We equip contractors who waterproof bridge decks with hot two-component polyurea. They now spray by hand, walking backwards, and the film comes out uneven. We need a self-propelled cart that carries a spray gun to and fro across the deck while it retreats from the wet film. One operator walks with it.

The proportioner stands elsewhere. It feeds a heated hose 70 mm thick, which must stay off the film and the machine's moving parts. The gun mounts on a 12.7 mm rod, uses air at 5.5 to 9 bar, and must shut and purge itself on any stop. Carts reach the deck by crane. Contractors repair them on site, so wearing parts should be stock items. The cart must never pin its operator or run away.

| Need | Target |
|---|---|
| Coated width | 1 to 3 m |
| Nozzle above deck | 500 to 1,200 mm, reset by two people at most |
| Gun lean, fore and aft | 25° each way |
| Gun with hanging hose | 6 kg |
| Gun speed across the deck | up to 0.5 m/s or more |
| Travel between strips | 7 km/h or more |
| Gradient, dry deck | 10%, any direction |
| Overall width without supply hose | 3.5 m at most |
| Mass | 240 kg at most |
| Supply | 230 V single phase, 16 A; 1.6 kW continuous |
| Weather | outdoor use, IP54, storage at -20 °C |
| Volume | 20 a year |
| Works cost without gun and hose | 15,000 euros at most |

# The design

**Keeping wheels and hose out of the film**

The cart retreats, so everything that touches the deck must lie on the dry side of the gun. I put a crossbeam at the wet end and hang the gun 612 mm beyond the axle of two free wheels. Their tyres reach 110 mm that way, so 502 mm of deck lies between tyre and nozzle line.

Four wheels would rock on an uneven deck; three always stand. Two driven wheels with a castor would steer by speed difference, but need two gearmotors and two drives. One driven, steered wheel leading the retreat needs one of each, which suits the price. The track is 1,070 mm and the wheelbase 1,180 mm.

The lane allows 3.5 m, so the beam is 3,000 mm long and the carriage has 2,700 mm between its buffers. The limit switches trip about 60 mm before these, which leaves a working stroke of just under 2,580 mm. The spray fan must supply the last 420 mm or more. The controller shortens the stroke for narrow strips.

A cable chain along the beam would have to bend the 48 mm whip hose in a tall loop beside the spray. I hang the whip from a jib on a mast instead, and the carriage drags the jib round. The main hose is clamped to the frame's rear corner, so its drag doesn't reach the mast.

**One wheel to climb with**

At the 240 kg limit, a 10% slope takes 240 × 9.81 × 0.0995 = 234 N, and rolling resistance at 2% another 47 N. That is 28 N m on a 200 mm wheel. A 3.8 N m servo motor through a 10:1 worm and a 17:23 chain gives 3.8 × 10 × 0.87 × 23/17 × 0.97 = 43 N m. It reaches 8 km/h at about 2,870 rpm. An encoder motor also holds a slow, even spraying pace, on which film thickness depends. The chain lets the gearbox sit on top of the fork, clear of the deck. The motor's brake is spring-applied, with a hand release for pushing the cart.

Grip is tighter than torque. I estimate the centre of mass 380 mm behind the idler axle and 545 mm up. With 213 kg in all, the drive wheel carries 213 × 380/1,180 = 69 kg on the level. With that wheel uphill the slope leaves it 573 N, and 208 N of slope force needs friction of 0.36, or 0.44 with rolling resistance. Raising the beam asks for a little more, and every 100 N of hose pull adds 0.17. The crew must therefore lay the hose slack on slopes.

The fork turns on a 30 mm S355 kingpin in two taper roller bearings. At 430 N of thrust the pin sees 430 × 0.250 = 108 N m at the lower bearing, about 41 MPa. The motor's peak, 110 N m at the wheel, makes that 104 MPa, against a yield of 345 MPa. A tiller steers 75° each way and a clamp holds the course.

Without the three-position lever at the grip, the cart only creeps. It runs at 4 km/h at most toward the operator, and a belly button stops it.

**Setting the height by hand**

Motorised columns would cost two more drives and seals. I use slotted aluminium posts with clamp screws. Single posts tall enough for the top setting would stand in the whip's way, since with the beam at 845 mm it crosses the post line at about 1.15 m. So each upright is a fixed post with a riser clamped in front, which lifts 360 mm. Brackets slide on the risers, and the beam's middle goes from 572 to 1,215 mm. Sprung pins drop into holes 40 mm apart and carry the load while the clamps are slack.

**A carriage that lives in overspray**

Ball bushings would jam with overspray, and a 3 m belt would stretch and collect it. Four grooved rollers run on two supported 16 mm shafts, wiped by felts, and a module 3 pinion runs on a rack. Eccentric bushes inside the rollers set the tooth mesh and the play.

The 80 × 120 beam has a thickened front wall with a raised land, against which both rails lie, so they are parallel without machining a 3 m face. That section needs its own extrusion die, a cost I accept. Taken as a plain tube with 2.4 mm walls, the beam sags about 0.8 mm under 21 kg at the end of the stroke. Cooling by 40 K shortens it 3,000 × 40 × 11.5e-6 = 1.4 mm more than the steel shafts, so these stop 2 mm short of each end plate.

The traverse motor gives 0.61 × 15 × 0.75 / 0.03 = 229 N at the rack. Turning 21 kg round from 0.6 m/s within 100 mm takes 38 N and a 10% cross slope 21 N. In steady running some 200 N is left for wipers, whip and jib. In the turn the motor's own rotor takes about half the torque, which leaves about 55 N at the rated torque and more from the short-time peak of 400 N. The limit switch is fully pressed 53 mm before the buffers touch; I estimate that the brake needs 35 mm.

A split clamp grips the gun's rod, and a cross pin in a groove ends its lean at 30°.

**Made twenty at a time**

Twenty a year pays for no moulds or press tools. The chassis is sawn, welded and powder-coated S235 tube, mostly 50 × 50 × 5. The drive wheel's load bends the two long rails to only 17 MPa (673 N × 625 mm over two sections of 12,300 mm³). The wall also gives M5 threads six turns and puts mass near the deck. Plates are laser-cut, the cabinet is folded sheet, and pins, hubs and bushes are turned. The carriage plate is laser-cut, then its gearbox register and roller holes are milled in one set-up. Wheels, bearings, rails, rollers, gearmotors, chain, valves and most electrics are bought.

Motor cable and air tubes follow the whip through the jib's straps. The switch leads run inside the beam. An earth lead on a glider follows the gun against static. When a stop button is pressed, both brakes close and the gun valve shuts, while the air valve falls open so that purge air stays on.

Assembly starts with the coated chassis and its idler wheels, then the complete drive fork, tiller, cabinet, mast and jib. Beam and carriage are built and adjusted on a bench, then bracketed to the uprights. Gun, hoses and cables come last. In service the chain guard unscrews, the rollers are reset by pin spanner, and the mast lifts out of its socket.

**Against the brief**

- Coated width: to be tested; 3 m relies on a fan at least 420 mm wide.
- Nozzle height: range met by the clamps, 409 to 1,427 mm; the whip's reach at both ends is to be tested. Resetting by two people is missed: they lift about 68 kg, which is too heavy at 34 kg each. A self-holding hand winch on each post must take over, each strong enough for all 68 kg, as one post carries nearly everything with the carriage at its end; the ropes' way past the pin blocks is still to be worked out.
- Gun lean: met, 30°.
- Gun and hose, 6 kg: met in traverse force; the whip's drag is to be tested.
- Gun speed: met, 0.6 m/s.
- Travel: met away from the operator, 8 km/h; missed toward him, 4 km/h. More could pin him, so I ask the buyer whether 7 km/h away from him is enough.
- Gradient: torque met; grip to be tested; load on the idler wheels missed. On a cross slope with the carriage at its end, I estimate 128 kg on one idler wheel rated for 135 kg, a thin margin. The changes asked for in this list, 27 kg at most and nearly all at the idler axle, could make that 128 + 27/2 = 142 kg, so both idlers need a wheel rated well above this, chosen with its maker for shocks at 8 km/h. They would also raise the friction needed on the slope from 0.44 to (234 + 47) / 573 = 0.49.
- Width: met, about 3,150 mm, from a looped switch lead on the left to the gun's air tube at the right end of the stroke.
- Mass: to be weighed. The model has 213 kg, so the changes asked for in this list may add 27 kg at most.
- Supply: met by estimate. The 10% slope at 8 km/h takes 281 × 2.22 / (0.87 × 0.97) = 740 W at the motor shaft. Full travel torque takes 1,140 W there, about 1,450 W from the mains with losses and controls, with the carriage parked.
- Weather: the rails have room for -20 °C; IP54 is to be tested on the finished cabinet, and the storage limits of the bought electrics and seals must be checked.
- Volume: met by processes without moulds, apart from the beam's die.
- Cost: not costed; the parts list, with the changes asked for here, must be priced before release. One driven wheel, hand-set height, sawn tube and bought rails serve it.
- Crane lifting: to be tested with slings; four M16 eye bolts surround the centre of mass in plan, but sit some 200 mm below it, so the sling lengths must first be worked out against tipping.
- Running away: missed if the chain breaks, as the only travel brake acts through it. With the chain whole, the brake gives 8 × 10 × 23/17 = 108 N m against 23 N m on the slope; grip as for the gradient. Each idler wheel needs a spring-applied brake, in a new fork because the present one has no room for it, and one hand release must open both. They must close by themselves when the idlers' speed no longer fits the motor's, as letting go of the lever only slows the motor; holding takes 234 × 0.110 / 2 = 13 N m each, stopping more, and the 24 V supply must be checked. The model below has none of the changes asked for in this list, and it can't be released without these brakes, the winches, the stronger idler wheels and a gun valve that shuts on every stop.
- Gun on a stop, hose clear of film and moving parts: to be tested. The belly button and the limit switches act only on their own drives, so it isn't shown that the gun shuts on these stops; they must also switch off the gun valve.
- Gun's air, 5.5 to 9 bar: met by the regulator, 0 to 10 bar; both valves must be chosen for at least 9 bar.
- Stock wearing parts: met for tyres, bearings, rollers and chain, and for the wiper felts, which are cut from stock 6 mm sheet; missed for rack and pinion, which are made to drawing. A stock module 2 rack, 20 × 20, and a 30-tooth pinion must replace these, with room and fixing still to be worked out. They keep the weight and the 30 mm pitch radius, while a common 30 × 30 rack of module 3 would add 30 × 14 × 3,000 × 7.85e-6 = 9.9 kg. Guide rails and wheel sprocket are missed too, as their holes are made to order: they need stock hole patterns, or spares kept ready drilled.
- Pinning the operator: lever, speed limit and belly button are to be tested.

The jib has no stop of its own and can swing on until it meets the mast, so the whip's length needs a trial over the full stroke, at the lowest and highest settings.

design.py (build123d, millimetres) builds the pieces and their assembly, and ends with product, the parts list, where each made piece names the folder of its shop programs. Its other words: bodies: what moves as one, the first standing still; joins: how the copies of a body hold; joints: a tree, each at 0 in the pose drawn; stops: copies that meet at the end of a range; couples: gears, screws, belts and cables; followers: pushed along until they touch; rolls: how it runs on the floor; cables: drawn only; order: each copy with the way it comes from, and how far; show: about six seconds of the product at work; along: threaded on before the wire is fixed; yearly: how many are made in a year; spec: the ratings, loads, sizes and flows of such a product; drives: what moves each axis; tools: tool points with their payload; tolerances: datums, sizes and fits that matter, by piece. Part 1 of 6:

FILE: design.py
"""Bridge deck coating spray cart: a three-wheeled crossbeam robot. x runs along the beam, y toward the drive wheel; the origin lies between the idler wheels."""
import functools
import math

from build123d import *


# ---- Chassis
FRAME, FRAME_WALL, FRAME_Z = 50, 5, 231  # square tube and the height of its middle
DECK = FRAME_Z + FRAME / 2
SIDE_X, FRONT_Y, REAR_Y = 415, -75, 530  # middles of the frame's tubes
MAIN_X, MAIN_END = 112.5, 1030  # the two rails that run out to the drive wheel
MAIN_START = FRONT_Y + FRAME / 2
SIDE_TIE_L = SIDE_X - MAIN_X - FRAME / 2
DRAIN, DRAIN_FROM_END, VENT, ROUND_WALL = 6, 60, 4, 2
TRACK, WHEELBASE = 1070, 1180
OUTRIGGER, OUTRIGGER_WALL, OUTRIGGER_FRONT, OUTRIGGER_BACK, OUTRIGGER_NOSE = 60, 3, -55, 70, 25
AXLE_TUBE_HALF = (TRACK - OUTRIGGER) / 2
CASTOR_W, CASTOR_L, CASTOR_T, CASTOR_PITCH = 132, 144, 8, (88, 105)
CASTOR_Z = DECK - CASTOR_T
GUSSET_T, GUSSET_FOOT, GUSSET_HEAD, GUSSET_LAND = 6, 228, 312, 20
EYE_X, BOSS_D, BOSS_H = 360, 36, 30  # a boss seats the whole collar of a DIN 580 M16 eye
REAR_EYE_X = 310  # a second pair of eyes, behind the centre of mass
SOCKET_W, SOCKET_D, SOCKET_WALL, SOCKET_H, SOCKET_Y, SOCKET_SCREWS = 50, 90, 4, 176, -64, (47, 134)
AXLE_TUBE_H, AXLE_TUBE_Y = 70, SOCKET_Y + (SOCKET_D + FRAME) / 2
POST_BOLTS = (AXLE_TUBE_H / 2, SOCKET_H - 20)  # they draw a post against its socket's back wall, the lower one through the axle tube
TRAY_T, TRAY_HALF, TRAY_FRONT, TRAY_BACK, TRAY_LIP, TRAY_SCREW_PITCH = 3, 434, 36, 494, 25, 280
TRAY_SCREWS = [(s * SIDE_X, (FRONT_Y + REAR_Y + k * TRAY_SCREW_PITCH) / 2) for s in (-1, 1) for k in (-1, 1)]
STRIP_Y, STRIP_W, STRIP_T = 1005, 16, 3
HOSE_LUG_AT, HOSE_LUG_AIM, HOSE_LUG_T, HOSE_LUG_W, HOSE_LUG_LAP = (-470, 235), 52, 8, 40, 100  # the dragged hose pulls on the frame's rear corner
PIPE_CLAMP, PIPE_CLAMP_PITCH = (121, 30, 93), 94  # DIN 3015-1, group 7
# ---- Idler wheels
IDLER_D, IDLER_W, IDLER_RIM, IDLER_RIM_W, IDLER_HUB, IDLER_BOLTS, TREAD_BLOCKS = 220, 65, 100, 48, 75, 78, 30
IDLER_BEARING = (47, 14)  # 6204
AXLE_D, AXLE_PLAY = 20, 0.04
LEG_T, LEG_FOOT, LEG_DROP, LEG_CRANK, LEG_SLANT, LEG_WAIST, LEG_TIP, LEG_BELOW = 4, 32, 50, 20, 68, 36, 18, 20
# ---- Steering
NOSE_T, NOSE_FRONT, SECTOR_R, LOCK_R, STEER = 12, 930, 100, 80, 75  # the lock's slot lies behind the kingpin, so the plate is whole between housing and rails
HOUSING_D, HOUSING_Z, HOUSING_H, HOUSING_FLANGE, HOUSING_FLANGE_T, HOUSING_PCD, HOUSING_THROAT = 72, 241, 93, 120, 12, 98, 48
TAPER_BORE, TAPER_OD, TAPER_T, TAPER_CUP, TAPER_PRESS = 30, 55, 17, 13, 0.04  # 32006 in a P7 seat
SEAL_BORE, SEAL_T, COLLAR_H, BEARING_SPAN, RING_NUT_D, RING_NUT_T = 40, 7, 12, 81, 45, 7
CROWN_Z, CROWN_T, CROWN_HALF, CROWN_BACK, KINGPIN_PROUD = 226, 12, 88, 420, 4
CROWN_TOP = CROWN_Z + CROWN_T
BEARING_Z = CROWN_TOP + COLLAR_H
LOCK_POST, LOCK_POST_L, LOCK_POST_PLAY = 20, 34, 0.1  # a square nut that floats up and down in a broached hole of the crown
TILLER, TILLER_Y, TILLER_LEAN, TILLER_TOP, TILLER_FOOT, TILLER_PITCH = 30, 385, 15, 915, (96, 60, 8), (72, 36)
HANDLE_D, HANDLE_L, HANDLE_Z, GRIP_L = 22, 460, 790, 110
PENDANT, PENDANT_PITCH, PENDANT_PLATE_T = (80, 120, 70), 60, 3
BELLY_PAD, ENABLE_X, ENABLE_PIVOT, ENABLE_L, ENABLE_REST, ENABLE_TURN = (72, 56, 22), 96, 32, 125, 15, 14  # hold-to-run lever beside the right grip
# ---- Travel drive
DRIVE_D, DRIVE_W, DRIVE_RIM, DRIVE_RIM_T, DRIVE_WEB = 200, 40, 180, 8, 14
CHEEK_X, CHEEK_T, CHEEK_R, CHEEK_FRONT, CHEEK_BACK = 46, 8, 68, -45, 215
HUB_HALF, HUB_NOSE, HUB_BOSS, HUB_THROAT, HUB_FLOAT, HUB_PCD, HUB_SCREWS, SPACER_D = 38, 54, 78, 36, 0.2, 66, 6, 26
WHEEL_BEARING_OD, WHEEL_BEARING_W, WHEEL_BEARING_PRESS = 42, 12, 0.015  # 6004 in an N7 seat
CHAIN_X, CHAIN_PITCH, CHAIN_LINKS, CHAIN_ROLLER, CHAIN_PIN, CHAIN_H = -33, 12.7, 72, 8.51, 4.45, 11.8  # 08B-1
CHAIN_INSIDE, CHAIN_INNER, CHAIN_OUTER, CHAIN_W, TOOTH_W = 7.75, 11.3, 14.5, 17, 7.2
DRIVE_TEETH, WHEEL_TEETH, SPROCKET_HUB, SPROCKET_L = 17, 23, 48, 28
REDUCER_X, REDUCER_RATIO, REDUCER_PITCH, CHAIN_TAKE_UP = 31, 10, (70, 80), 8
REDUCER = dict(centres=50, half=60, back=84, width=85, hub=92, sleeve=40, bore=25, key=(8, 7), neck=92, flange=110, spigot=95, shaft=19, pcd=130, screw=8)  # size 50 worm gearbox
SERVO, SERVO_L, BRAKE_D = 110, 250, 96
RELEASE_Z, RELEASE_L, RELEASE_TURN = 232, 100, 10  # the brake's hand release
OUTPUT_COLLAR, GUARD_T, GUARD_X, GUARD_DEPTH, GUARD_TOE, GUARD_KNEE, GUARD_REAR, GUARD_H, GUARD_FOOT = 32, 1.5, -63, 43, 92, 248, 314, 108, 21
GUARD_FOOT_SHORT, GUARD_SCREWS = 30, [(-76, y) for y in (135, 271)]
GUARD_PLATE_T, GUARD_PLATE_X, GUARD_PLATE_END = 4, -17, 214  # the guard's fixed inner wall, between the chain and the steering lock; it laps the gearbox's side
# ---- Posts and beam
CELL, SLOT, SLOT_LIP, SLOT_W, SLOT_KNEE, SLOT_FLOOR, SLOT_DEEP, CORE_BORE, PROFILE_WALL, PROFILE_R = 40, 8.2, 4.5, 20, 8.2, 12, 12.2, 6.8, 2.4, 4  # slot 8 profile
POST_FRONT = SOCKET_Y + SOCKET_D / 2 - SOCKET_WALL - CELL
POST_X, POST_L, POST_Y, RISER_Y = SIDE_X - 1, 730, POST_FRONT + CELL / 2, POST_FRONT - CELL / 2  # each upright is a fixed post and a riser in front of it
RISER_LIFT, RISER_SCREWS, RISER_WASHER, SLOT_NUT_L = 360, (660, 950), (21, 8.4, 4), 22  # the lift takes the beam to 1,200
CAP_T, END_THREAD = 2, 20  # a riser's cap keeps the beam's nuts in
TIE_D, TIE_Z, TIE_L, TIE_THREAD = 20, 893, 2 * POST_X - CELL, 20  # it makes one frame of the two risers
INDEX_Z, INDEX_PITCH, INDEX_HOLE = 825, 40, 10.5  # sprung pins drop into a row of holes in each riser, and carry the beam while its clamps are slack
PLUNGER_PIN, PLUNGER_TRAVEL, PLUNGER_THREAD, PLUNGER_BODY = 10, 20, 20, 30
BLOCK_T, BLOCK_H, BLOCK_GAP, BLOCK_NOSE, POST_BLOCK_SCREWS = 25, 60, 1, 18, (15, -15)  # the plungers' blocks on posts and beam
BEAM_L, BEAM_H, BEAM_D, BEAM_Z, BEAM_FACE_WALL = 3000, 3 * CELL, 2 * CELL, 845, 6
BEAM_BACK = POST_FRONT - CELL
BEAM_FRONT = BEAM_BACK - BEAM_D
BEAM_TOP = BEAM_Z + BEAM_H / 2
BRACKET_L, BRACKET_T, BRACKET_RIB, BRACKET_SCREWS = 80, 5, 4, (0, -30)
SHAFT_D, SHAFT_OUT, CARRIER_T, CARRIER_NECK, CARRIER_ROWS, CARRIER_PITCH = 16, 25, 5, 8, 30, 125  # supported rail SBR16
SHAFT_Y = BEAM_FRONT - SHAFT_OUT
RAIL_END_ROOM = 2  # at each end plate, as the beam shrinks more in frost than the steel shafts
RAIL_L = BEAM_L - 2 * RAIL_END_ROOM
CARRIER_STATIONS = [(k + 0.5) * CARRIER_PITCH for k in range(BEAM_L // CARRIER_PITCH)]
CARRIER_SCREWS = [CARRIER_STATIONS[k] for k in (0, 2, 5, 8, 10, 13, 15, 18, 21, 23)]
LAND_H, RAIL_HOLE, RAIL_POSITION = 2, 6.1, 0.6  # both carriers lie against a raised land of the beam's face, which keeps them parallel; their screws' holes are drilled in a jig
MODULE, RACK_TEETH, BACKLASH = 3, 318, 0.3
RACK_W, RACK_H, RACK_WELL, RACK_SINK = 30, 16, (13.25, 9.5), (11.2, 9)  # diameter and height of the screws' wells and countersinks
RACK_PITCH = math.pi * MODULE
RACK_L = RACK_TEETH * RACK_PITCH
RACK_SCREWS = [(5 + k * 44) * RACK_PITCH for k in range(8)]
END_T, END_OUT, CABLE_PORT, CABLE_PORT_X = 8, 57, 10, 40
SWITCH_PLATE, SWITCH_PLATE_X, SWITCH_X, SWITCH_BODY, SWITCH_SCREWS, SWITCH_ROLLER_X, SWITCH_ROLLER = (78, 39, 3), 1438, 1457, (50, 24, 24), (1440, 1466), 1410, 12
SWITCH_STROKE, SWITCH_SEAT = 4, 15  # the cam presses the plunger 4 of its 5; it trips at 1.8 and is forced open at 3
GLIDER_X, GLIDER_L, GLIDER_EYE = -700, 30, 10  # the earth lead hangs from a glider in the beam's lower slot, and drags it along
BEAM_EARTH_X = 100  # the lead's stud under the beam, so that the glider can follow to both ends
# ---- Carriage
CARRIAGE_X, STROKE = -1147, 1350  # where it stands, and how far it runs to each side of the middle
PLATE_HALF, PLATE_T, PLATE_BACK, PLATE_BOTTOM, PLATE_TOP = 120, 10, -225, 750, 1068
PLATE_FRONT = PLATE_BACK - PLATE_T
ROLLER_X, ROLLER_D, ROLLER_W, ROLLER_BORE, ROLLER_HUB, ROLLER_REACH, BUSH_COLLAR, ECCENTRIC = 100, 52, 20.6, 20, 22.6, 31.5, 28, 1  # LFR5204-16
BUSH_BORE, BUSH_PIN_HOLE, SPIGOT_PLAY, ROLLER_WASHER_T = 10.2, 3, 0.05, 4
PINION_TEETH, PINION_X, PINION_W, PINION_HUB, PINION_HUB_L, PINION_COLLAR = 20, 47, 14, 30, 16, 18
PINION_Y = BEAM_FRONT + PINION_W - 1
PINION_R = PINION_TEETH * MODULE / 2
PINION_Z = BEAM_TOP + RACK_H - MODULE + PINION_R
COVER_T, COVER_HALF, COVER_GAP, COVER_SHORT, COVER_FOOT, COVER_PITCH = 1.5, 38, 4, 18, 18, 44  # the pinion's cover
WORM = dict(centres=30, half=40, back=57, width=56, hub=63, sleeve=25, bore=14, key=(5, 5), neck=55, flange=80, spigot=50, shaft=9, pcd=65, screw=5)  # size 30 worm gearbox
WORM_RATIO, WORM_OUT, WORM_FLANGE, WORM_PITCH, WORM_SPIGOT = 15, 54.5, 70, 48, 40
WORM_Y = PLATE_FRONT - WORM_OUT
MOTOR_D, MOTOR_L, COWL_L, MOTOR_SOCKET = 106, 172, 58, (62, 110)  # IEC 56 B14
STANDOFF_D, STANDOFF_L, STANDOFF_THREAD, STANDOFFS = 20, 112, 18, [(s * x, z) for s in (-1, 1) for x, z in ((95, 825), (75, 1048))]
GUN_PLATE_T, GUN_PLATE_HALF, GUN_PLATE_Z = 8, 112, (808, 1064)
HOOD_T, HOOD_HALF, HOOD_BOTTOM, HOOD_TOP, HOOD_ROOF = 1.5, 135, 747, 1072, 127
HOOD_BACK = PLATE_FRONT - STANDOFF_L - GUN_PLATE_T
TREAD_CELL, TREAD_PITCH, TREAD_BAR, TREAD_H = 36, 7, (30, 2), 1  # five-bar pattern: cell, bar to bar, a bar's top, its height
CAM_FLAT, CAM_RAMP, CAM_H, CAM_NOSE, CAM_T, CAM_SCREW = 113, 16, 8, 2, 10, 70  # it trips a switch 60 before the buffers meet; the brake stops the carriage from 0.6 m/s in 35
WIPER_T, WIPER_H, WIPER_D, WIPER_SCREW, WIPER_PLATE_T = 6, 30, 30, 8, 1.5
BUFFER_D, BUFFER_L, BUFFER_STUD, END_BUFFER_L, END_BUFFER_THREAD = 30, 30, 20, 15, 9  # a pair gives 20 before the wipers touch the end plate
BUFFER_BAR, BUFFER_Z, BUFFER_SCREW = (40, 25), 18, 45
BUFFER_BAR_L, BUFFER_Y = BEAM_L - 2 * (STROKE + BUFFER_L + END_BUFFER_L), PLATE_FRONT - BUFFER_BAR[0] / 2
# ---- Gun holder
UPRIGHT_Z, UPRIGHT_L, UPRIGHT_SCREWS, UPRIGHT_DROP, ARM_Z, ARM_L = 631, 510, (990, 1050), 30, 843, 250
UPRIGHT_Y = HOOD_BACK - HOOD_T - CELL / 2
UPRIGHT_FRONT = UPRIGHT_Y - CELL / 2
CLAMP_W, CLAMP_D, CLAMP_H, CLAMP_L, CLAMP_FOOT, CLAMP_ROOT, CLAMP_BORE_Z, CLAMP_PINCH_Z, CLAMP_SLIT, CLAMP_SCREWS = 35, 36, 60, 90, 10, 7, 24, 46, 2, (34, 59)
ROD_D, ROD_COLLAR, ROD_IN_GUN, ROD_FLAT, ROD_PROUD = 12.7, 20, 30, 1, 3  # the gun's 1/2 inch mounting rod
GUN_TILT, TILT_PIN, TILT_GROOVE = 30, (5, 24), 6  # a cross pin in a groove keeps the rod in and ends its turn
GUN_X, GUN_Y, GUN_BARREL, GUN_HEAD, GUN_REACH, GUN_PORT = 58, -612, 44, (66, 62, 46), 175, (22, -32)
GUN_Z = ARM_Z + CELL / 2 + CLAMP_BORE_Z
UPRIGHT_EARTH_Z, GUN_EARTH_Y, GUN_EARTH_Z, GUN_EARTH_THREAD = 725, 16, 10, 11  # the earth lead is screwed to the upright, and to the back of the gun's mount, close to the axis that it tilts about
SHUT_PORT, SHUT_FITTING_L, SHUT_FITTING_DROOP = (-17, 0, -74), 18, 45  # an angled fitting leads the tube that shuts the gun under the arm at every tilt
BRANCH_BOW = 24  # the two hoses stand so far ahead of their inlets, with slack for the tilt
HOSE_D, WHIP_D, ELBOW_D, ELBOW_R, ELBOW_AT, ELBOW_TAIL = 70, 48, 60, 34, (22, -480, 1137), 25
ELBOW_AIM = 78  # from +x toward the mast, so that the whip can follow to both ends of the beam
COUPLING, COUPLING_BY, COUPLING_Z = (70, 145), (-38, 40), 1310  # the whip joins the main hose beside the mast
BOOT_D, BOOT_R, BOOT_BEND, BOOT_AIM = 58, 150, 45, 145  # the wrap over the whip's first bend; it leans back with the slack that the jib's swing takes up
BUNDLE_D, TAPE_W, TAPE_BUNDLE = 74, 30, (46, 14.5)  # the arc of a tape over the tubes: its diameter, and its distance from the hose's middle
# ---- Mast and jib
MAST, MAST_WALL, MAST_TOP, MAST_HOLE_D, MAST_HOLES = 30, 2.5, 1612, 7, (1152, 1204, 1467)
MAST_SOCKET, MAST_SOCKET_WALL, MAST_SOCKET_TOP, MAST_SCREWS = 40, 4, 880, (700, 850)
MAST_Y = REAR_Y - 1
KNUCKLE, KNUCKLE_OUT, PIVOT_Z = (20, 40, 55), 28, (1280, MAST_TOP - MAST)
PIVOT_Y = MAST_Y - MAST / 2 - KNUCKLE_OUT
PIN_D, PIN_L, HEEL_H = 12, 80, 40
JIB, JIB_WALL, JIB_L, JIB_SWING, BRACE, STRUT_AT = 30, 2, 325, 21, 25, 97
EXTENSION, EXTENSION_BOLTS, JIB_CHAIN_AT, JIB_CHAIN_DROP = (180, 600), (205, 295), 578, 6
SLEEVE_HOLE, SLEEVE_PLAY, SLEEVE_L = 12, 0.5, JIB - JIB_WALL + 0.5  # the bolts clamp the two inner walls through sleeves
POLE_D, POLE_FOOT, POLE_TOP, POLE_CLIP_Z, POLE_CLIP_T = 20, (-72, FRAME_Z - FRAME / 2 + FRAME_WALL), (-42, 1240), 1090, 10
PEG_D, PEG_L, JIB_TIE_AT = 10, 35, 50
LINK_D, LINK_P, LINK_W = 3, 16, 11  # DIN 5685-A
POINTER_D, POINTER_L, POINTER_DROOP, POINTER_X, POINTER_Z, POINTER_BLOCK, POINTER_BACK = 20, 930, 5, 400, 281, (50, 40, 50), 60
POINTER_TAPE_AT = 600
# ---- Cabinet
STAND, STAND_WALL, STAND_X, STAND_Y, STAND_TOP, STAND_BOLTS, STAY_D, STAY_Z = 25, 2, 150, 805, 965, (493, 865), 10, 651
STAND_FOOT, STAND_ACCESS = FRAME_Z - FRAME / 2, 12  # the cabinet's screws pass the near wall and clamp the far one
CABINET_W, CABINET_H, CABINET_D, CABINET_T, CABINET_Z, CABINET_LIP = 330, 422, 180, 1.5, 468, 18
CABINET_BACK = STAND_Y + STAND / 2
CABINET_MID, CABINET_TOP = CABINET_Z + CABINET_H / 2, CABINET_Z + CABINET_H
GASKET_T, GASKET_GAP, GASKET_W, DOOR_T = 5, 3.5, 11, 2  # the foam is squeezed 30%
DOOR_RIM, DOOR_OVER = 18, (5, 1)  # three folded rims keep the door flat on its gasket; how far it overhangs at the lock and at top and bottom
FAN_AT, OUTLET_AT, FAN_CUT, FAN_FRAME, FAN_DEPTH, OUTLET_DEPTH = (900, 535), (900, 815), 92, (116, 4.5), 38, 16  # the fan's 20 m3/h and the walls take 65 W away at 7 K
DOOR_Y = CABINET_BACK + CABINET_D + GASKET_GAP
HINGE_Z, HINGE_PITCH, HINGE_LEAF, HINGE_T, HINGE_SCREW = (CABINET_MID - 140, CABINET_MID + 140), 24, 44, 6, 32
LOCK_X, LOCK_DEPTH, LOCK_PLAY, STOP_AT, PANEL_AT, PANEL_WINDOW, MAIN_SWITCH_AT = 123, 14, 0.15, (95, 835), (-35, 800), (118, 88), (925, 745)
BACKPLATE, BACKPLATE_T, BACKPLATE_GAP, BACKPLATE_SCREWS = (276, 372), 4, 10, [(s * 126, z) for s in (-1, 1) for z in (548, 853)]
BACKPLATE_Y = CABINET_BACK + BACKPLATE_GAP + BACKPLATE_T
DIN_L, DIN_Z, DIN_SCREW = 264, (520, 825), 124  # TS 35 x 7.5
MODULES = {"Breaker": (-100, 36, 82, 70), "Contactor": (-59, 45, 78, 78), "Safety relay": (-24, 22.5, 90, 100), "Controller": (24, 72, 90, 60), "Power supply": (90, 55, 90, 60)}  # x, width, height, depth
UNITS = {"Servo drive": (-95, 649, 70, 170, 120), "Inverter": (-15, 660, 68, 128, 108), "Mains filter": (80, 700, 56, 80, 45)}  # x, z, width, height, depth; each drive has 50 of air above and below
TERMINALS = (35, 160, 48, 44)
BOARD, BOARD_AT, BOARD_PITCH, BOARD_GAP = (100, 76, 1.6), (82, 606), (90, 66), 8
BOARD_TERMINALS = {"J1": (26, 27), "J2": (-14, 27), "J3": (-24, -27), "J4": (0, -27), "J5": (24, -27)}
FLOOR_GLANDS = [(-115, 955), (-72, 955), (-15, 955), (95, 955), (-25, 915), (20, 915), (50, 955)]
INLET_AT, GLAND_HOLE, PANEL_HOLE = (120, 905), 16.4, 22.4  # for M16 glands and 22 mm panel units
MOTOR_GLANDS, MOTOR_GLAND_HOLE, MOTOR_CABLE = (0, 2), 20.4, 12  # these two of the floor's glands are M20, for the motors' cables
ROOF_GLANDS = [(x, 930) for x in (-110, 0, 110)]
VALVE, VALVE_Z, VALVE_PITCH, VALVE_OFFSET, VALVE_DROP = (35, 22, 70), (952, 920), 22, 4, 14
REGULATOR_AT, REGULATOR_PITCH, AIR_COCK_Z, AIR_COCK_PITCH = (55, 860), 56, 320, 40
EARTH_AT, DOOR_EARTH_AT = (-140, 880), (-120, 590)
FRAME_BOND, FORK_BOND, BEAM_BOND_X = (60, -195), (70, 120), -264  # bare spots for the earth wires: two from the kingpin, one on the front tube
# ---- What the tray carries
TOOL_CASE, TOOL_CASE_AT, CASE_HANDLE, CASE_GROOVES, CASE_LATCH_X = (310, 80, 252), (274, 140), 18, (151, 174), 96

X, Y, Z = Vector(1, 0, 0), Vector(0, 1, 0), Vector(0, 0, 1)
UP = (Align.CENTER, Align.CENTER, Align.MIN)
DOWN = (Align.CENTER, Align.CENTER, Align.MAX)
BOTH = (-1, 1)
PITCH = {3: 0.5, 4: 0.7, 5: 0.8, 6: 1, 8: 1.25, 10: 1.5, 12: 1.75, 16: 2, 20: 1.5}  # M20 is the fine thread of plungers and glands
CLEAR = {3: 3.4, 4: 4.5, 5: 5.5, 6: 6.6, 8: 9, 10: 11, 12: 13.5}
CLINCH, STANDOFF_SHANK, EARTH_STUD = {4: (5.4, 7.9, 2), 6: (8.7, 11, 4)}, 7.1, (5, 12)  # self-clinching nuts (shank, body, height), standoffs and studs
WELD_NUT_FLATS, WELD_NUT_H, WELD_NUT_HOLE, WELD_NUT_PILOT = 14, 6.5, 10.5, 0.9  # DIN 929 M8
RIVET_NUT_HOLE, RIVET_NUT_HEAD, RIVET_NUT_PROUD, RIVET_NUT_THREAD = 6, 6.9, 0.5, (3.2, 7.7)  # M4 with reduced head, as set


def sin(degrees):
    return math.sin(math.radians(degrees))


def cos(degrees):
    return math.cos(math.radians(degrees))


def tan(degrees):
    return math.tan(math.radians(degrees))


def at(origin, z=Z, x=None):
    """A place whose z axis, and if given its x axis, point these ways."""
    return Plane(origin, z_dir=z, x_dir=x if x is not None else (Y if abs(Vector(z).X) > 0.7 else X - Vector(z) * Vector(z).X)).location


def grid(pitch):
    return [(s * pitch[0] / 2, k * pitch[1] / 2) for s in BOTH for k in BOTH]


def ring(d, count=4, start=45):
    return [(d / 2 * cos(start + k * 360 / count), d / 2 * sin(start + k * 360 / count)) for k in range(count)]


class Bore(BasePartObject):
    """A hole from the current place down its z axis."""

    def __init__(self, d, depth):
        super().__init__(Solid.make_cylinder(d / 2, depth + 1, Plane.XY.offset(-depth)), mode=Mode.SUBTRACT)


class Tapped(BasePartObject):
    """A blind thread, with its core hole three pitches deeper and the drill's point."""

    def __init__(self, d, depth):
        core, floor = (d - PITCH[d]) / 2, depth + 3 * PITCH[d]
        outline = [(0, 1), (d / 2, 1), (d / 2, -depth), (core, -depth), (core, -floor), (0, -floor - core / tan(59))]
        super().__init__(Solid.revolve(Face(Wire.make_polygon([(r, 0, z) for r, z in outline])), 360, Axis.Z), mode=Mode.SUBTRACT)


class Block(BasePartObject):
    """A box between the given x, y and z limits."""

    def __init__(self, x, y, z, mode=Mode.ADD):
        (x0, x1), (y0, y1), (z0, z1) = sorted(x), sorted(y), sorted(z)
        super().__init__(Solid.make_box(x1 - x0, y1 - y0, z1 - z0, Plane((x0, y0, z0))), mode=mode)


class Turned(BasePartObject):
    """A solid of revolution about z, from its half section as (radius, z)."""

    def __init__(self, outline, mode=Mode.ADD):
        super().__init__(Solid.revolve(Face(Wire.make_polygon([(r, 0, z) for r, z in outline])), 360, Axis.Z), mode=mode)


class Length(BasePartObject):
    """A section sawn to length along z; start and end are mitres about y."""

    def __init__(self, section, length, start=0, end=0):
        reach = section.bounding_box().size.X
        stock = Solid.extrude(section.face().moved(Pos(0, 0, -2 * reach)), (0, 0, length + 4 * reach))
        stock = stock.split(Plane((0, 0, 0), z_dir=(-sin(start), 0, cos(start))), keep=Keep.TOP)
        super().__init__(stock.split(Plane((0, 0, length), z_dir=(-sin(end), 0, cos(end))), keep=Keep.BOTTOM))


class Flange(BasePartObject):
    """Folded sheet that starts at the current place: x runs outward on the underside, z is up. legs: (bend angle, straight length, half width at its end)."""

    def __init__(self, half, t, legs):
        here, solids = Location(), []
        for angle, length, tip in legs:
            centre = 2 * t if angle > 0 else -t  # the inside radius is one thickness
            hinge = Axis((0, 0, centre), (0, -1 if angle > 0 else 1, 0))
            cut = Face(Wire.make_polygon([(0, -half, 0), (0, half, 0), (0, half, t), (0, -half, t)]))
            solids.append(Solid.revolve(cut, abs(angle), hinge).moved(here))
            here = here * Pos(0, 0, centre) * Rot(0, -angle, 0) * Pos(0, 0, -centre)
            solids.append(Solid.extrude(Face(Wire.make_polygon([(0, -half), (length, -tip), (length, tip), (0, half)])), (0, 0, t)).moved(here))
            here, half = here * Pos(length, 0, 0), tip
        super().__init__(solids[0].fuse(*solids[1:]))


def box_section(w, h, wall):
    with BuildSketch() as section:
        RectangleRounded(w, h, 2 * wall)
        RectangleRounded(w - 2 * wall, h - 2 * wall, wall, mode=Mode.SUBTRACT)
    return section.sketch


def round_section(d, wall=0):
    with BuildSketch() as section:
        Circle(d / 2)
        if wall:
            Circle(d / 2 - wall, mode=Mode.SUBTRACT)
    return section.sketch


def flat_section(w, h):
    with BuildSketch() as section:
        Rectangle(w, h)
    return section.sketch


@functools.cache
def profile_section(across, high, face_wall=PROFILE_WALL):
    """Slotted aluminium profile of so many 40 mm cells; face_wall is the wall toward -x."""
    w, h = across * CELL, high * CELL
    xs, ys = [(k + 0.5) * CELL - w / 2 for k in range(across)], [(k + 0.5) * CELL - h / 2 for k in range(high)]
    mouths = [Location((x, s * h / 2), 90 - 90 * s) for x in xs for s in BOTH] + [Location((s * w / 2, y), -90 * s) for y in ys for s in BOTH]
    groove = [(SLOT / 2, LAND_H + 1), (SLOT / 2, -SLOT_LIP), (SLOT_W / 2, -SLOT_LIP), (SLOT_W / 2, -SLOT_KNEE), (SLOT_FLOOR / 2, -SLOT_DEEP)]
    mitre = PROFILE_WALL * tan(22.5)
    lining = [(SLOT_W / 2 + PROFILE_WALL, 0), (SLOT_W / 2 + PROFILE_WALL, -SLOT_KNEE - mitre), (SLOT_FLOOR / 2 + mitre, -SLOT_DEEP - PROFILE_WALL)]
    cores = {(x, y) for x in (xs[0], xs[-1]) for y in (ys[0], ys[-1])}
    with BuildSketch() as section:
        RectangleRounded(w, h, PROFILE_R)
        with Locations(((face_wall - PROFILE_WALL) / 2, 0)):
            Rectangle(w - PROFILE_WALL - face_wall, h - 2 * PROFILE_WALL, mode=Mode.SUBTRACT)
        with Locations(*mouths):
            Polygon(*lining[::-1], *[(-x, y) for x, y in lining], align=None)
        if face_wall > PROFILE_WALL:
            with Locations(*[(-w / 2 + 8, s * (h / 2 - 8)) for s in BOTH]):
                Rectangle(12, 12)  # solid corners for the carriers' screws
            with Locations((-w / 2, 0)):
                Rectangle(2 * LAND_H, CELL)  # the land between the carriers
        with Locations(*cores):
            Rectangle(CELL - 2 * SLOT_DEEP, CELL - 2 * SLOT_DEEP)
            Circle(CORE_BORE / 2, mode=Mode.SUBTRACT)
        with Locations(*mouths):
            Polygon(*groove[::-1], *[(-x, y) for x, y in groove], align=None, mode=Mode.SUBTRACT)
    return section.sketch


def tube_outline(outside, inside, length, edge=0.5):
    """Half section of a sleeve with broken outer edges."""
    return [(inside / 2, 0), (outside / 2 - edge, 0), (outside / 2, edge), (outside / 2, length - edge), (outside / 2 - edge, length), (inside / 2, length)]


# ======== Chassis: welded from sawn tube, then powder coated
def make_front_tube():
    section = box_section(FRAME, FRAME, FRAME_WALL)
    with BuildPart() as tube:
        Length(section, 2 * SIDE_X, 45, -45)
        with Locations(at((0, -FRAME / 2, SIDE_X), -Y)):
            Bore(DRAIN, 2 * FRAME_WALL)
        with Locations(at((0, FRAME / 2, SIDE_X + BEAM_BOND_X), Y)):
            Bore(5, 2 * FRAME_WALL)  # the beam's earth wire
    return tube.part


def make_side_rail():
    section, length = box_section(FRAME, FRAME, FRAME_WALL), REAR_Y - FRONT_Y
    with BuildPart() as tube:
        Length(section, length, 45, -45)
        with Locations(*[at((0, FRAME / 2, (length + s * TRAY_SCREW_PITCH) / 2), Y) for s in BOTH]):
            Bore(5, 2 * FRAME_WALL)
    return tube.part


def make_side_tie():
    section = box_section(FRAME, FRAME, FRAME_WALL)
    with BuildPart() as tube:
        Length(section, SIDE_TIE_L, 0, -45)
    return tube.part


def make_main_rail():
    section = box_section(FRAME, FRAME, FRAME_WALL)
    with BuildPart() as tube:
        Length(section, MAIN_END - MAIN_START)
        with Locations(at((0, -FRAME / 2, DRAIN_FROM_END), -Y)):
            Bore(DRAIN + 1, 2 * FRAME_WALL)
        with Locations(at((0, -FRAME / 2, STRIP_Y - MAIN_START), -Y)):
            Bore(5, 2 * FRAME_WALL)  # earthing strip
    return tube.part


def make_mast_tie():
    section, half = box_section(FRAME, FRAME, FRAME_WALL), MAIN_X - FRAME / 2
    with BuildPart() as tube:
        Length(section, 2 * half)
        with Locations(at((0, FRAME / 2, half + POLE_FOOT[0] + 1), Y)):
            Bore(POLE_D + 2, 2 * FRAME_WALL)
        with Locations(at((0, FRAME / 2, half), Y)):
            Bore(DRAIN, FRAME)  # drains the mast
    return tube.part


def make_axle_tube():
    section = box_section(FRAME, AXLE_TUBE_H, FRAME_WALL)
    with BuildPart() as tube:
        Length(section, 2 * AXLE_TUBE_HALF)
        with Locations(at((0, -AXLE_TUBE_H / 2, AXLE_TUBE_HALF), -Y)):
            Bore(DRAIN, 2 * FRAME_WALL)
        with Locations(*[at((FRAME / 2, 0, AXLE_TUBE_HALF + s * POST_X), X) for s in BOTH]):
            Bore(CLEAR[8], FRAME)
    return tube.part


def make_outrigger():
    section = box_section(OUTRIGGER, OUTRIGGER, OUTRIGGER_WALL)
    with BuildPart() as tube:
        Length(section, OUTRIGGER_BACK - OUTRIGGER_FRONT, OUTRIGGER_NOSE)
    return tube.part


def make_castor_plate():
    with BuildPart() as plate:
        with BuildSketch():
            RectangleRounded(CASTOR_W, CASTOR_L, 4)
            with Locations(*grid(CASTOR_PITCH)):
                Circle(CLEAR[10] / 2, mode=Mode.SUBTRACT)
        extrude(amount=CASTOR_T)
    return plate.part


def make_gusset():
    span = AXLE_TUBE_HALF - SIDE_X - FRAME / 2
    with BuildPart() as plate:
        with BuildSketch():
            Polygon((0, GUSSET_FOOT), (span, GUSSET_HEAD - GUSSET_LAND), (span, GUSSET_HEAD), (span - GUSSET_LAND, GUSSET_HEAD), (0, DECK + GUSSET_LAND), align=None)
        extrude(amount=GUSSET_T)
    return plate.part


def post_socket(side):
    """Its screws stand over the rear half."""
    section = box_section(SOCKET_D, SOCKET_W, SOCKET_WALL)
    with BuildPart() as tube:
        Length(section, SOCKET_H)
        with Locations(*[at((side * (POST_Y - SOCKET_Y), SOCKET_W / 2, z), Y) for z in SOCKET_SCREWS]):
            Bore(WELD_NUT_HOLE, 2 * SOCKET_WALL)
        with Locations(*[at((side * SOCKET_D / 2, POST_X - SIDE_X, z), X * side) for z in POST_BOLTS]):
            Bore(CLEAR[8], 2 * SOCKET_WALL)
    return tube.part


def make_left_socket():
    return post_socket(1)


def make_right_socket():
    return post_socket(-1)


def make_eye_boss():
    with BuildPart() as boss:
        Turned(tube_outline(BOSS_D, 16, BOSS_H))
    return boss.part


def make_hose_lug():
    """The pipe clamp's middle is the origin; the tab lies along x on the frame's back."""
    with BuildPart() as plate:
        with BuildSketch():
            SlotCenterToCenter(PIPE_CLAMP_PITCH, HOSE_LUG_W, rotation=HOSE_LUG_AIM + 90)
            with Locations((HOSE_LUG_LAP / 2, FRAME_Z - HOSE_LUG_AT[1])):
                Rectangle(HOSE_LUG_LAP, FRAME - 4 * FRAME_WALL)
            with Locations(*ring(PIPE_CLAMP_PITCH, 2, HOSE_LUG_AIM + 90)):
                Circle(3, mode=Mode.SUBTRACT)
        extrude(amount=HOSE_LUG_T)
    return plate.part


def make_nose_plate():
    half, front, rails = MAIN_X + FRAME / 2 - 14, NOSE_FRONT - WHEELBASE, MAIN_END - WHEELBASE
    with BuildPart() as plate:
        with BuildSketch():
            Circle(SECTOR_R)
            Polygon((-half, front), (half, front), (half, rails), (SECTOR_R, 0), (-SECTOR_R, 0), (-half, rails), align=None)
            Circle(HOUSING_D / 2 + 0.25, mode=Mode.SUBTRACT)
            with BuildLine(mode=Mode.PRIVATE) as sector:
                reach = STEER - math.degrees((CLEAR[10] - 10) / 2 / LOCK_R)  # the lever's stud meets the slot's end at full lock
                CenterArc((0, 0), LOCK_R, 90 - reach, 2 * reach)
            SlotArc(sector.edge(), CLEAR[10], mode=Mode.SUBTRACT)
            with Locations(*ring(HOUSING_PCD)):
                Circle(4, mode=Mode.SUBTRACT)
            with Locations(FRAME_BOND):
                Circle(2.5, mode=Mode.SUBTRACT)
        extrude(amount=NOSE_T)
    return plate.part


def make_stand_post():
    section = box_section(STAND, STAND, STAND_WALL)
    with BuildPart() as tube:
        Length(section, STAND_TOP - STAND_FOOT)
        with Locations(*[at((0, -STAND / 2, z - STAND_FOOT), -Y) for z in STAND_BOLTS]):
            Bore(CLEAR[6], STAND)
            Bore(STAND_ACCESS, 2 * STAND_WALL)
    return tube.part


def valve_screws(side):
    return [(side * STAND_X + VALVE_OFFSET, VALVE_Z[side > 0] - VALVE_DROP + k * VALVE_PITCH / 2) for k in BOTH]


def stand_post_with_valve(side):
    plain = make_stand_post()
    with BuildPart() as tube:
        add(plain)
        with Locations(*[at((x - side * STAND_X, -STAND / 2, z - STAND_FOOT), -Y) for x, z in valve_screws(side)]):
            Bore(RIVET_NUT_HOLE, 2 * STAND_WALL)
        if side < 0:
            with Locations(*[at((-STAND / 2, 0, AIR_COCK_Z + k * AIR_COCK_PITCH / 2 - STAND_FOOT), -X) for k in BOTH]):
                Bore(RIVET_NUT_HOLE, 2 * STAND_WALL)
    return tube.part


def make_left_stand_post():
    return stand_post_with_valve(-1)


def make_right_stand_post():
    return stand_post_with_valve(1)


STAY_RUN = (STAND_X - STAY_D / 2 - 1, STAND_Y - STAND / 2 - REAR_Y - MAST_SOCKET / 2)
STAY_ANGLE = math.degrees(math.atan2(*STAY_RUN))


def make_stay():
    section = round_section(STAY_D)
    with BuildPart() as rod:
        Length(section, math.hypot(*STAY_RUN), STAY_ANGLE, STAY_ANGLE)
    return rod.part


def make_mast_socket():
    section = box_section(MAST_SOCKET, MAST_SOCKET, MAST_SOCKET_WALL)
    with BuildPart() as tube:
        Length(section, MAST_SOCKET_TOP - DECK)
        with Locations(*[at((0, MAST_SOCKET / 2, z - DECK), Y) for z in MAST_SCREWS]):
            Bore(WELD_NUT_HOLE, 2 * MAST_SOCKET_WALL)
    return tube.part


POINTER_WAY = Vector(cos(POINTER_DROOP), 0, -sin(POINTER_DROOP))


def make_pointer_block():
    length, width, high = POINTER_BLOCK
    section = flat_section(length, width)
    with BuildPart() as block:
        Length(section, high)
        with Locations(at(Vector(0, 0, POINTER_Z - DECK) + POINTER_WAY * length, POINTER_WAY)):
            Bore(POINTER_D + 0.5, 2 * length)
        with Locations((0, 0, high)):
            Bore(8, high + DECK - POINTER_Z)
    return block.part


def make_pointer():
    section = round_section(POINTER_D)
    with BuildPart() as rod:
        Length(section, POINTER_L, 0, -POINTER_DROOP)
        with Locations(at((0, 0, POINTER_L), (sin(POINTER_DROOP), 0, cos(POINTER_DROOP)))):
            Tapped(4, 11)
    return rod.part


def make_tray():
    depth = TRAY_BACK - TRAY_FRONT
    with BuildPart() as tray:
        Block((-TRAY_HALF, TRAY_HALF), (TRAY_FRONT, TRAY_BACK), (0, TRAY_T))
        with Locations(*[at((s * TRAY_HALF, TRAY_FRONT + depth / 2, 0), Z, X * s) for s in BOTH]):
            Flange(depth / 2 - 4, TRAY_T, [(90, TRAY_LIP, depth / 2 - 4)])
        with Locations(at((0, TRAY_BACK, 0), Z, Y)):
            Flange(TRAY_HALF - 4, TRAY_T, [(90, TRAY_LIP, TRAY_HALF - 4)])
        with Locations(*[(x, y, TRAY_T) for x, y in TRAY_SCREWS]):
            Bore(CLEAR[6], TRAY_T)
    return tray.part


# ======== Idler wheels
LEG_BEND = CASTOR_W / 2 - 2 * LEG_T  # from the wheel's middle plane to where the foot starts to bend
LEG_INSIDE = LEG_BEND + LEG_T - LEG_SLANT * sin(LEG_CRANK) - 3 * LEG_T * (1 - cos(LEG_CRANK))
IDLER_AXLE_L = 2 * LEG_INSIDE


def make_fork_leg():
    """The foot's top face is z = 0 and the leg hangs toward +z."""
    down = CASTOR_Z - IDLER_D / 2
    last = down + LEG_BELOW - 2 * LEG_T - LEG_DROP - LEG_SLANT * cos(LEG_CRANK) - 3 * LEG_T * sin(LEG_CRANK)
    with BuildPart() as leg:
        Block((LEG_BEND - LEG_FOOT, LEG_BEND), (-CASTOR_L / 2, CASTOR_L / 2), (0, LEG_T))
        with Locations((LEG_BEND, 0, 0)):
            Flange(CASTOR_L / 2, LEG_T, [(90, LEG_DROP, CASTOR_L / 2 - 8), (LEG_CRANK, LEG_SLANT, LEG_WAIST), (-LEG_CRANK, last, LEG_TIP)])
        with Locations(*[(CASTOR_PITCH[0] / 2, s * CASTOR_PITCH[1] / 2, LEG_T) for s in BOTH]):
            Bore(CLEAR[10], LEG_T)
        with Locations(at((LEG_INSIDE + LEG_T, 0, down), X)):
            Bore(CLEAR[10], LEG_T + 1)
    return leg.part


def axle_outline(length):
    return tube_outline(AXLE_D - AXLE_PLAY, 0, length, 1)


def axle(length, thread):
    with BuildPart() as pin:
        Turned(axle_outline(length))
        with Locations(at((0, 0, 0), -Z), (0, 0, length)):
            Tapped(thread, 2 * thread)
    return pin.part


def make_idler_axle():
    return axle(IDLER_AXLE_L, 10)


def make_idler_tyre():
    r, half = IDLER_D / 2, IDLER_W / 2
    with BuildPart() as tyre:
        for wall, mode in ((0, Mode.ADD), (8, Mode.SUBTRACT)):
            with BuildSketch(Plane.XZ):
                with BuildLine():
                    foot, bead, shoulder = IDLER_RIM / 2 + wall, (IDLER_RIM / 2 + 11, IDLER_RIM_W / 2 - wall), (r - 9 - wall, half - 7 - wall / 2)
                    ThreePointArc(bead, (r - 32, half - wall), shoulder)
                    ThreePointArc(shoulder, (r - wall, 0), (shoulder[0], -shoulder[1]))
                    ThreePointArc((shoulder[0], -shoulder[1]), (r - 32, wall - half), (bead[0], -bead[1]))
                    Polyline((bead[0], -bead[1]), (foot, -bead[1]), (foot, bead[1]), bead)
                make_face()
            revolve(axis=Axis.Z, mode=mode)
        for z, floor in ((-8, r - 4), (8, r - 4), (-19, r - 8), (19, r - 8)):
            Turned([(floor, z - 1.2), (r + 1, z - 1.2), (r + 1, z + 1.2), (floor, z + 1.2)], mode=Mode.SUBTRACT)
        for z, floor, start in (((-8, 8), r - 3.5, 0), ((8, 19), r - 5.5, 6), ((-19, -8), r - 5.5, 6)):
            with PolarLocations(0, TREAD_BLOCKS, start):
                Block((floor, r + 1), (-2, 2), z, mode=Mode.SUBTRACT)
    return tyre.part


def make_idler_rim():
    """Two pressed halves, bolted together round the hub."""
    seat, lip, half, (bore, wide) = IDLER_RIM / 2, IDLER_RIM_W / 2, IDLER_HUB / 2 - 1, IDLER_BEARING
    side = [(bore / 2 - 2, half - wide), (bore / 2, half - wide), (bore / 2, half), (bore / 2 + 2.5, half), (bore / 2 + 2.5, 2), (seat - 2.5, 2), (seat - 2.5, lip + 2.5), (seat + 11, lip + 2.5), (seat + 11, lip), (seat, lip)]
    with BuildPart() as rim:
        Turned(side + [(r, -z) for r, z in side[::-1]])
        with BuildSketch():
            with Locations(*ring(IDLER_BOLTS)):
                RegularPolygon(7.5, 6)
        extrude(amount=8, both=True)
        with Locations((seat - 6, 0, 0)):
            Cylinder(4, 34, align=UP)  # the tube's valve
    return rim.part


def make_idler_bearings():
    # The wheel's two bearings and the sleeve between them are one solid that stands still on the axle
    r, half, (bore, wide) = AXLE_D / 2, IDLER_HUB / 2, IDLER_BEARING
    side = [(r, half), (r + 4, half), (r + 4, half - 1), (bore / 2 - 0.04, half - 1), (bore / 2 - 0.04, half - wide - 0.95), (r + 3, half - wide - 0.95)]
    with BuildPart() as bearings:
        Turned(side + [(r, -z) for r, z in side[::-1]])
    return bearings.part


# ======== Steering head, fork and tiller
def chain_centres():
    """The distance between the sprockets at which the chain is just taut."""
    r1, r2, c = pitch_radius(DRIVE_TEETH), pitch_radius(WHEEL_TEETH), 300
    for _ in range(20):
        a = math.asin((r1 - r2) / c)
        c = (CHAIN_LINKS - DRIVE_TEETH * (0.5 + a / math.pi) - WHEEL_TEETH * (0.5 - a / math.pi)) * CHAIN_PITCH / 2 / math.cos(a)
    return c


def pitch_radius(teeth):
    return CHAIN_PITCH / 2 / sin(180 / teeth)


OUTPUT_Z = CROWN_TOP + REDUCER["half"]
OUTPUT_Y = math.sqrt(chain_centres() ** 2 - (OUTPUT_Z - DRIVE_D / 2) ** 2)  # behind the kingpin
REDUCER_SCREWS = [(REDUCER_X + x, OUTPUT_Y + y) for x, y in grid(REDUCER_PITCH)]
TILLER_SCREWS = [(x, TILLER_Y + y) for x, y in grid(TILLER_PITCH)]
TILLER_Z = CROWN_TOP + TILLER_FOOT[2]
TILLER_L = (TILLER_TOP - TILLER_Z) / cos(TILLER_LEAN)


def housing_outline():
    """Outside from the top down, then the bore from the bottom up."""
    r, flange, seat, throat = HOUSING_D / 2, HOUSING_FLANGE / 2, (TAPER_OD - TAPER_PRESS) / 2, HOUSING_THROAT / 2
    face = DECK + NOSE_T - HOUSING_Z
    low, high = BEARING_Z + TAPER_T - HOUSING_Z, BEARING_Z + BEARING_SPAN - TAPER_T - HOUSING_Z
    return [(seat + 0.8, HOUSING_H), (r - 1, HOUSING_H), (r, HOUSING_H - 1), (r, face + HOUSING_FLANGE_T), (flange - 1, face + HOUSING_FLANGE_T), (flange, face + HOUSING_FLANGE_T - 1),
            (flange, face), (r, face), (r, 1), (r - 1, 0), (seat + 0.8, 0), (seat, 0.8), (seat, low), (throat, low), (throat, high), (seat, high), (seat, HOUSING_H - 0.8)]


def make_head_housing():
    with BuildPart() as housing:
        Turned(housing_outline())
        with Locations(*[(x, y, DECK + NOSE_T + HOUSING_FLANGE_T - HOUSING_Z) for x, y in ring(HOUSING_PCD)]):
            Bore(CLEAR[8], HOUSING_FLANGE_T)
    return housing.part


KINGPIN_THREAD = (COLLAR_H + BEARING_SPAN - 1, COLLAR_H + BEARING_SPAN + 2 * RING_NUT_T + 3)

def kingpin_outline():
    """z = 0 is the collar's seat on the fork crown."""
    r, land, foot = TAPER_BORE / 2, SEAL_BORE / 2, -CROWN_T - KINGPIN_PROUD
    start, top = KINGPIN_THREAD
    return [(0, foot), (r - 1.2, foot), (r - 0.2, foot + 1), (r - 0.2, 0), (land, 0), (land, COLLAR_H - 1), (land - 1, COLLAR_H), (r, COLLAR_H),
            (r, start - 3), (r - 1.2, start - 3), (r - 1.2, start), (r, start), (r, top - 1.2), (r - 1.2, top), (0, top)]


def make_kingpin():
    with BuildPart() as pin:
        Turned(kingpin_outline())
    return pin.part


def make_fork_crown():
    side = [(CHEEK_X + CHEEK_T + 10, CHEEK_FRONT - 8), (CROWN_HALF, 60), (CROWN_HALF, 335), (TILLER_FOOT[0] / 2 + 4, CROWN_BACK)]
    with BuildPart() as plate:
        with BuildSketch() as outline:
            Polygon(*side, *[(-x, y) for x, y in side[::-1]], align=None)
            fillet(outline.vertices(), 10)
            Circle(TAPER_BORE / 2, mode=Mode.SUBTRACT)
            with Locations((0, LOCK_R)):
                Rectangle(LOCK_POST + LOCK_POST_PLAY, LOCK_POST + LOCK_POST_PLAY, mode=Mode.SUBTRACT)
            with Locations((CHAIN_X, (80 + OUTPUT_Y + 6) / 2)):
                RectangleRounded(CHAIN_W + 5, OUTPUT_Y + 6 - 80, 4, mode=Mode.SUBTRACT)  # the chain's way
            with Locations(*REDUCER_SCREWS):
                SlotCenterToCenter(CHAIN_TAKE_UP, CLEAR[8], rotation=90, mode=Mode.SUBTRACT)
            with Locations(*TILLER_SCREWS):
                Circle(4, mode=Mode.SUBTRACT)
            with Locations(*GUARD_SCREWS, FORK_BOND):
                Circle(2.5, mode=Mode.SUBTRACT)
        extrude(amount=CROWN_T)
    return plate.part


def make_fork_cheek():
    rise = CROWN_Z - DRIVE_D / 2

    def touch(x, way):
        angle = math.degrees(math.atan2(rise, x) + way * math.acos(CHEEK_R / math.hypot(x, rise)))
        return CHEEK_R * cos(angle), CHEEK_R * sin(angle)

    with BuildPart() as plate:
        with BuildSketch():
            with BuildLine():
                Polyline(touch(CHEEK_BACK, -1), (CHEEK_BACK, rise), (CHEEK_FRONT, rise), touch(CHEEK_FRONT, 1))
                ThreePointArc(touch(CHEEK_FRONT, 1), (0, -CHEEK_R), touch(CHEEK_BACK, -1))
            make_face()
            Circle(CLEAR[12] / 2, mode=Mode.SUBTRACT)
        extrude(amount=CHEEK_T)
    return plate.part


def make_lock_post():
    section = flat_section(LOCK_POST, LOCK_POST)
    with BuildPart() as post:
        Length(section, LOCK_POST_L)
        with Locations((0, 0, LOCK_POST_L)):
            Bore(10, LOCK_POST_L)
    return post.part


def make_tiller_foot():
    with BuildPart() as plate:
        with BuildSketch():
            RectangleRounded(*TILLER_FOOT[:2], 8)
            with Locations(*grid(TILLER_PITCH)):
                Circle(CLEAR[8] / 2, mode=Mode.SUBTRACT)
        extrude(amount=TILLER_FOOT[2])
    return plate.part


def make_tiller():
    section = box_section(TILLER, TILLER, JIB_WALL)
    with BuildPart() as tube:
        Length(section, TILLER_L, TILLER_LEAN, TILLER_LEAN)
        with Locations(at((0, TILLER / 2, (HANDLE_Z - TILLER_Z) / cos(TILLER_LEAN)), Y)):
            Bore(HANDLE_D + 0.25, TILLER)
        with Locations(at((TILLER / 2, 0, 20), X)):
            Bore(DRAIN, 2 * JIB_WALL)
    return tube.part


def make_handlebar():
    section = round_section(HANDLE_D, ROUND_WALL)
    with BuildPart() as tube:
        Length(section, HANDLE_L)
    return tube.part


def make_pendant_plate():
    with BuildPart() as plate:
        with BuildSketch():
            RectangleRounded(*PENDANT[:2], 6)
            with Locations(*grid((PENDANT_PITCH, 1.5 * PENDANT_PITCH))[::3]):
                Circle(CLEAR[5] / 2, mode=Mode.SUBTRACT)
        extrude(amount=PENDANT_PLATE_T)
    return plate.part


# ======== Travel drive
SPROCKET_HOLES, DISC_HOLES = ring(HUB_PCD, HUB_SCREWS, 0), ring(HUB_PCD, HUB_SCREWS, 180 / HUB_SCREWS)


def hub_outline():
    """z runs from the middle of the tread toward the sprocket. The far bearing's seat is a little deeper, so that the spacer alone sets the two."""
    nose, boss, seat, throat = HUB_NOSE / 2 - 0.03, HUB_BOSS / 2, (WHEEL_BEARING_OD - WHEEL_BEARING_PRESS) / 2, HUB_THROAT / 2
    shoulder, inner = -CHAIN_X - TOOTH_W / 2, HUB_HALF - WHEEL_BEARING_W
    return [(seat + 0.6, HUB_HALF), (nose - 0.6, HUB_HALF), (nose, HUB_HALF - 0.6), (nose, shoulder), (boss, shoulder), (boss, DRIVE_WEB / 2), (nose, DRIVE_WEB / 2),
            (nose, 0.6 - HUB_HALF), (nose - 0.6, -HUB_HALF), (seat + 0.6, -HUB_HALF), (seat, 0.6 - HUB_HALF),
            (seat, HUB_FLOAT - inner), (throat, HUB_FLOAT - inner), (throat, inner), (seat, inner), (seat, HUB_HALF - 0.6)]


def make_drive_hub():
    with BuildPart() as hub:
        Turned(hub_outline())
        with Locations(*[(x, y, -CHAIN_X - TOOTH_W / 2) for x, y in SPROCKET_HOLES], *[at((x, y, DRIVE_WEB / 2), -Z) for x, y in DISC_HOLES]):
            Tapped(6, 14)
    return hub.part


DRIVE_AXLE_L = 2 * CHEEK_X - 1  # shorter than spacers and bearings, so that its screws clamp them


def make_drive_axle():
    return axle(DRIVE_AXLE_L, 12)


SIDE_SPACER_L, HUB_SPACER_L, SPACER_BORE = CHEEK_X - HUB_HALF, 2 * (HUB_HALF - WHEEL_BEARING_W), AXLE_D + 0.25


def spacer_outline(length):
    return tube_outline(SPACER_D, SPACER_BORE, length)


def make_side_spacer():
    with BuildPart() as spacer:
        Turned(spacer_outline(SIDE_SPACER_L))
    return spacer.part


def make_hub_spacer():
    with BuildPart() as spacer:
        Turned(spacer_outline(HUB_SPACER_L))
    return spacer.part


def keyed_shaft(outline, keys, thread):
    """keys: (z of the middle, length, width, floor's distance from the axis), all toward +x. thread: size and depth, in the end at z = 0."""
    with BuildPart() as shaft:
        Turned(outline)
        for z, length, width, floor in keys:
            with BuildSketch(Plane.YZ.offset(floor)):
                with Locations((0, z)):
                    SlotOverall(length, width, rotation=90)
            extrude(amount=2 * width, mode=Mode.SUBTRACT)
        with Locations(at((0, 0, 0), -Z)):
            Tapped(*thread)
    return shaft.part


def collared_outline(d, collar, first, second, length):
    r = d / 2 - 0.01
    return [(0, 0), (r - 0.6, 0), (r, 0.6), (r, first), (collar / 2, first), (collar / 2, second), (r, second), (r, length - 0.6), (r - 0.6, length), (0, length)]


OUTPUT_END = REDUCER_X + REDUCER["hub"] / 2 - 0.5  # the shaft stops short of the sleeve's end, so that its washer clamps
OUTPUT_SEAT = OUTPUT_END - CHAIN_X - TOOTH_W / 2
OUTPUT_OUTLINE = collared_outline(REDUCER["bore"], OUTPUT_COLLAR, REDUCER["hub"] - 0.5, OUTPUT_SEAT, OUTPUT_SEAT + SPROCKET_L)
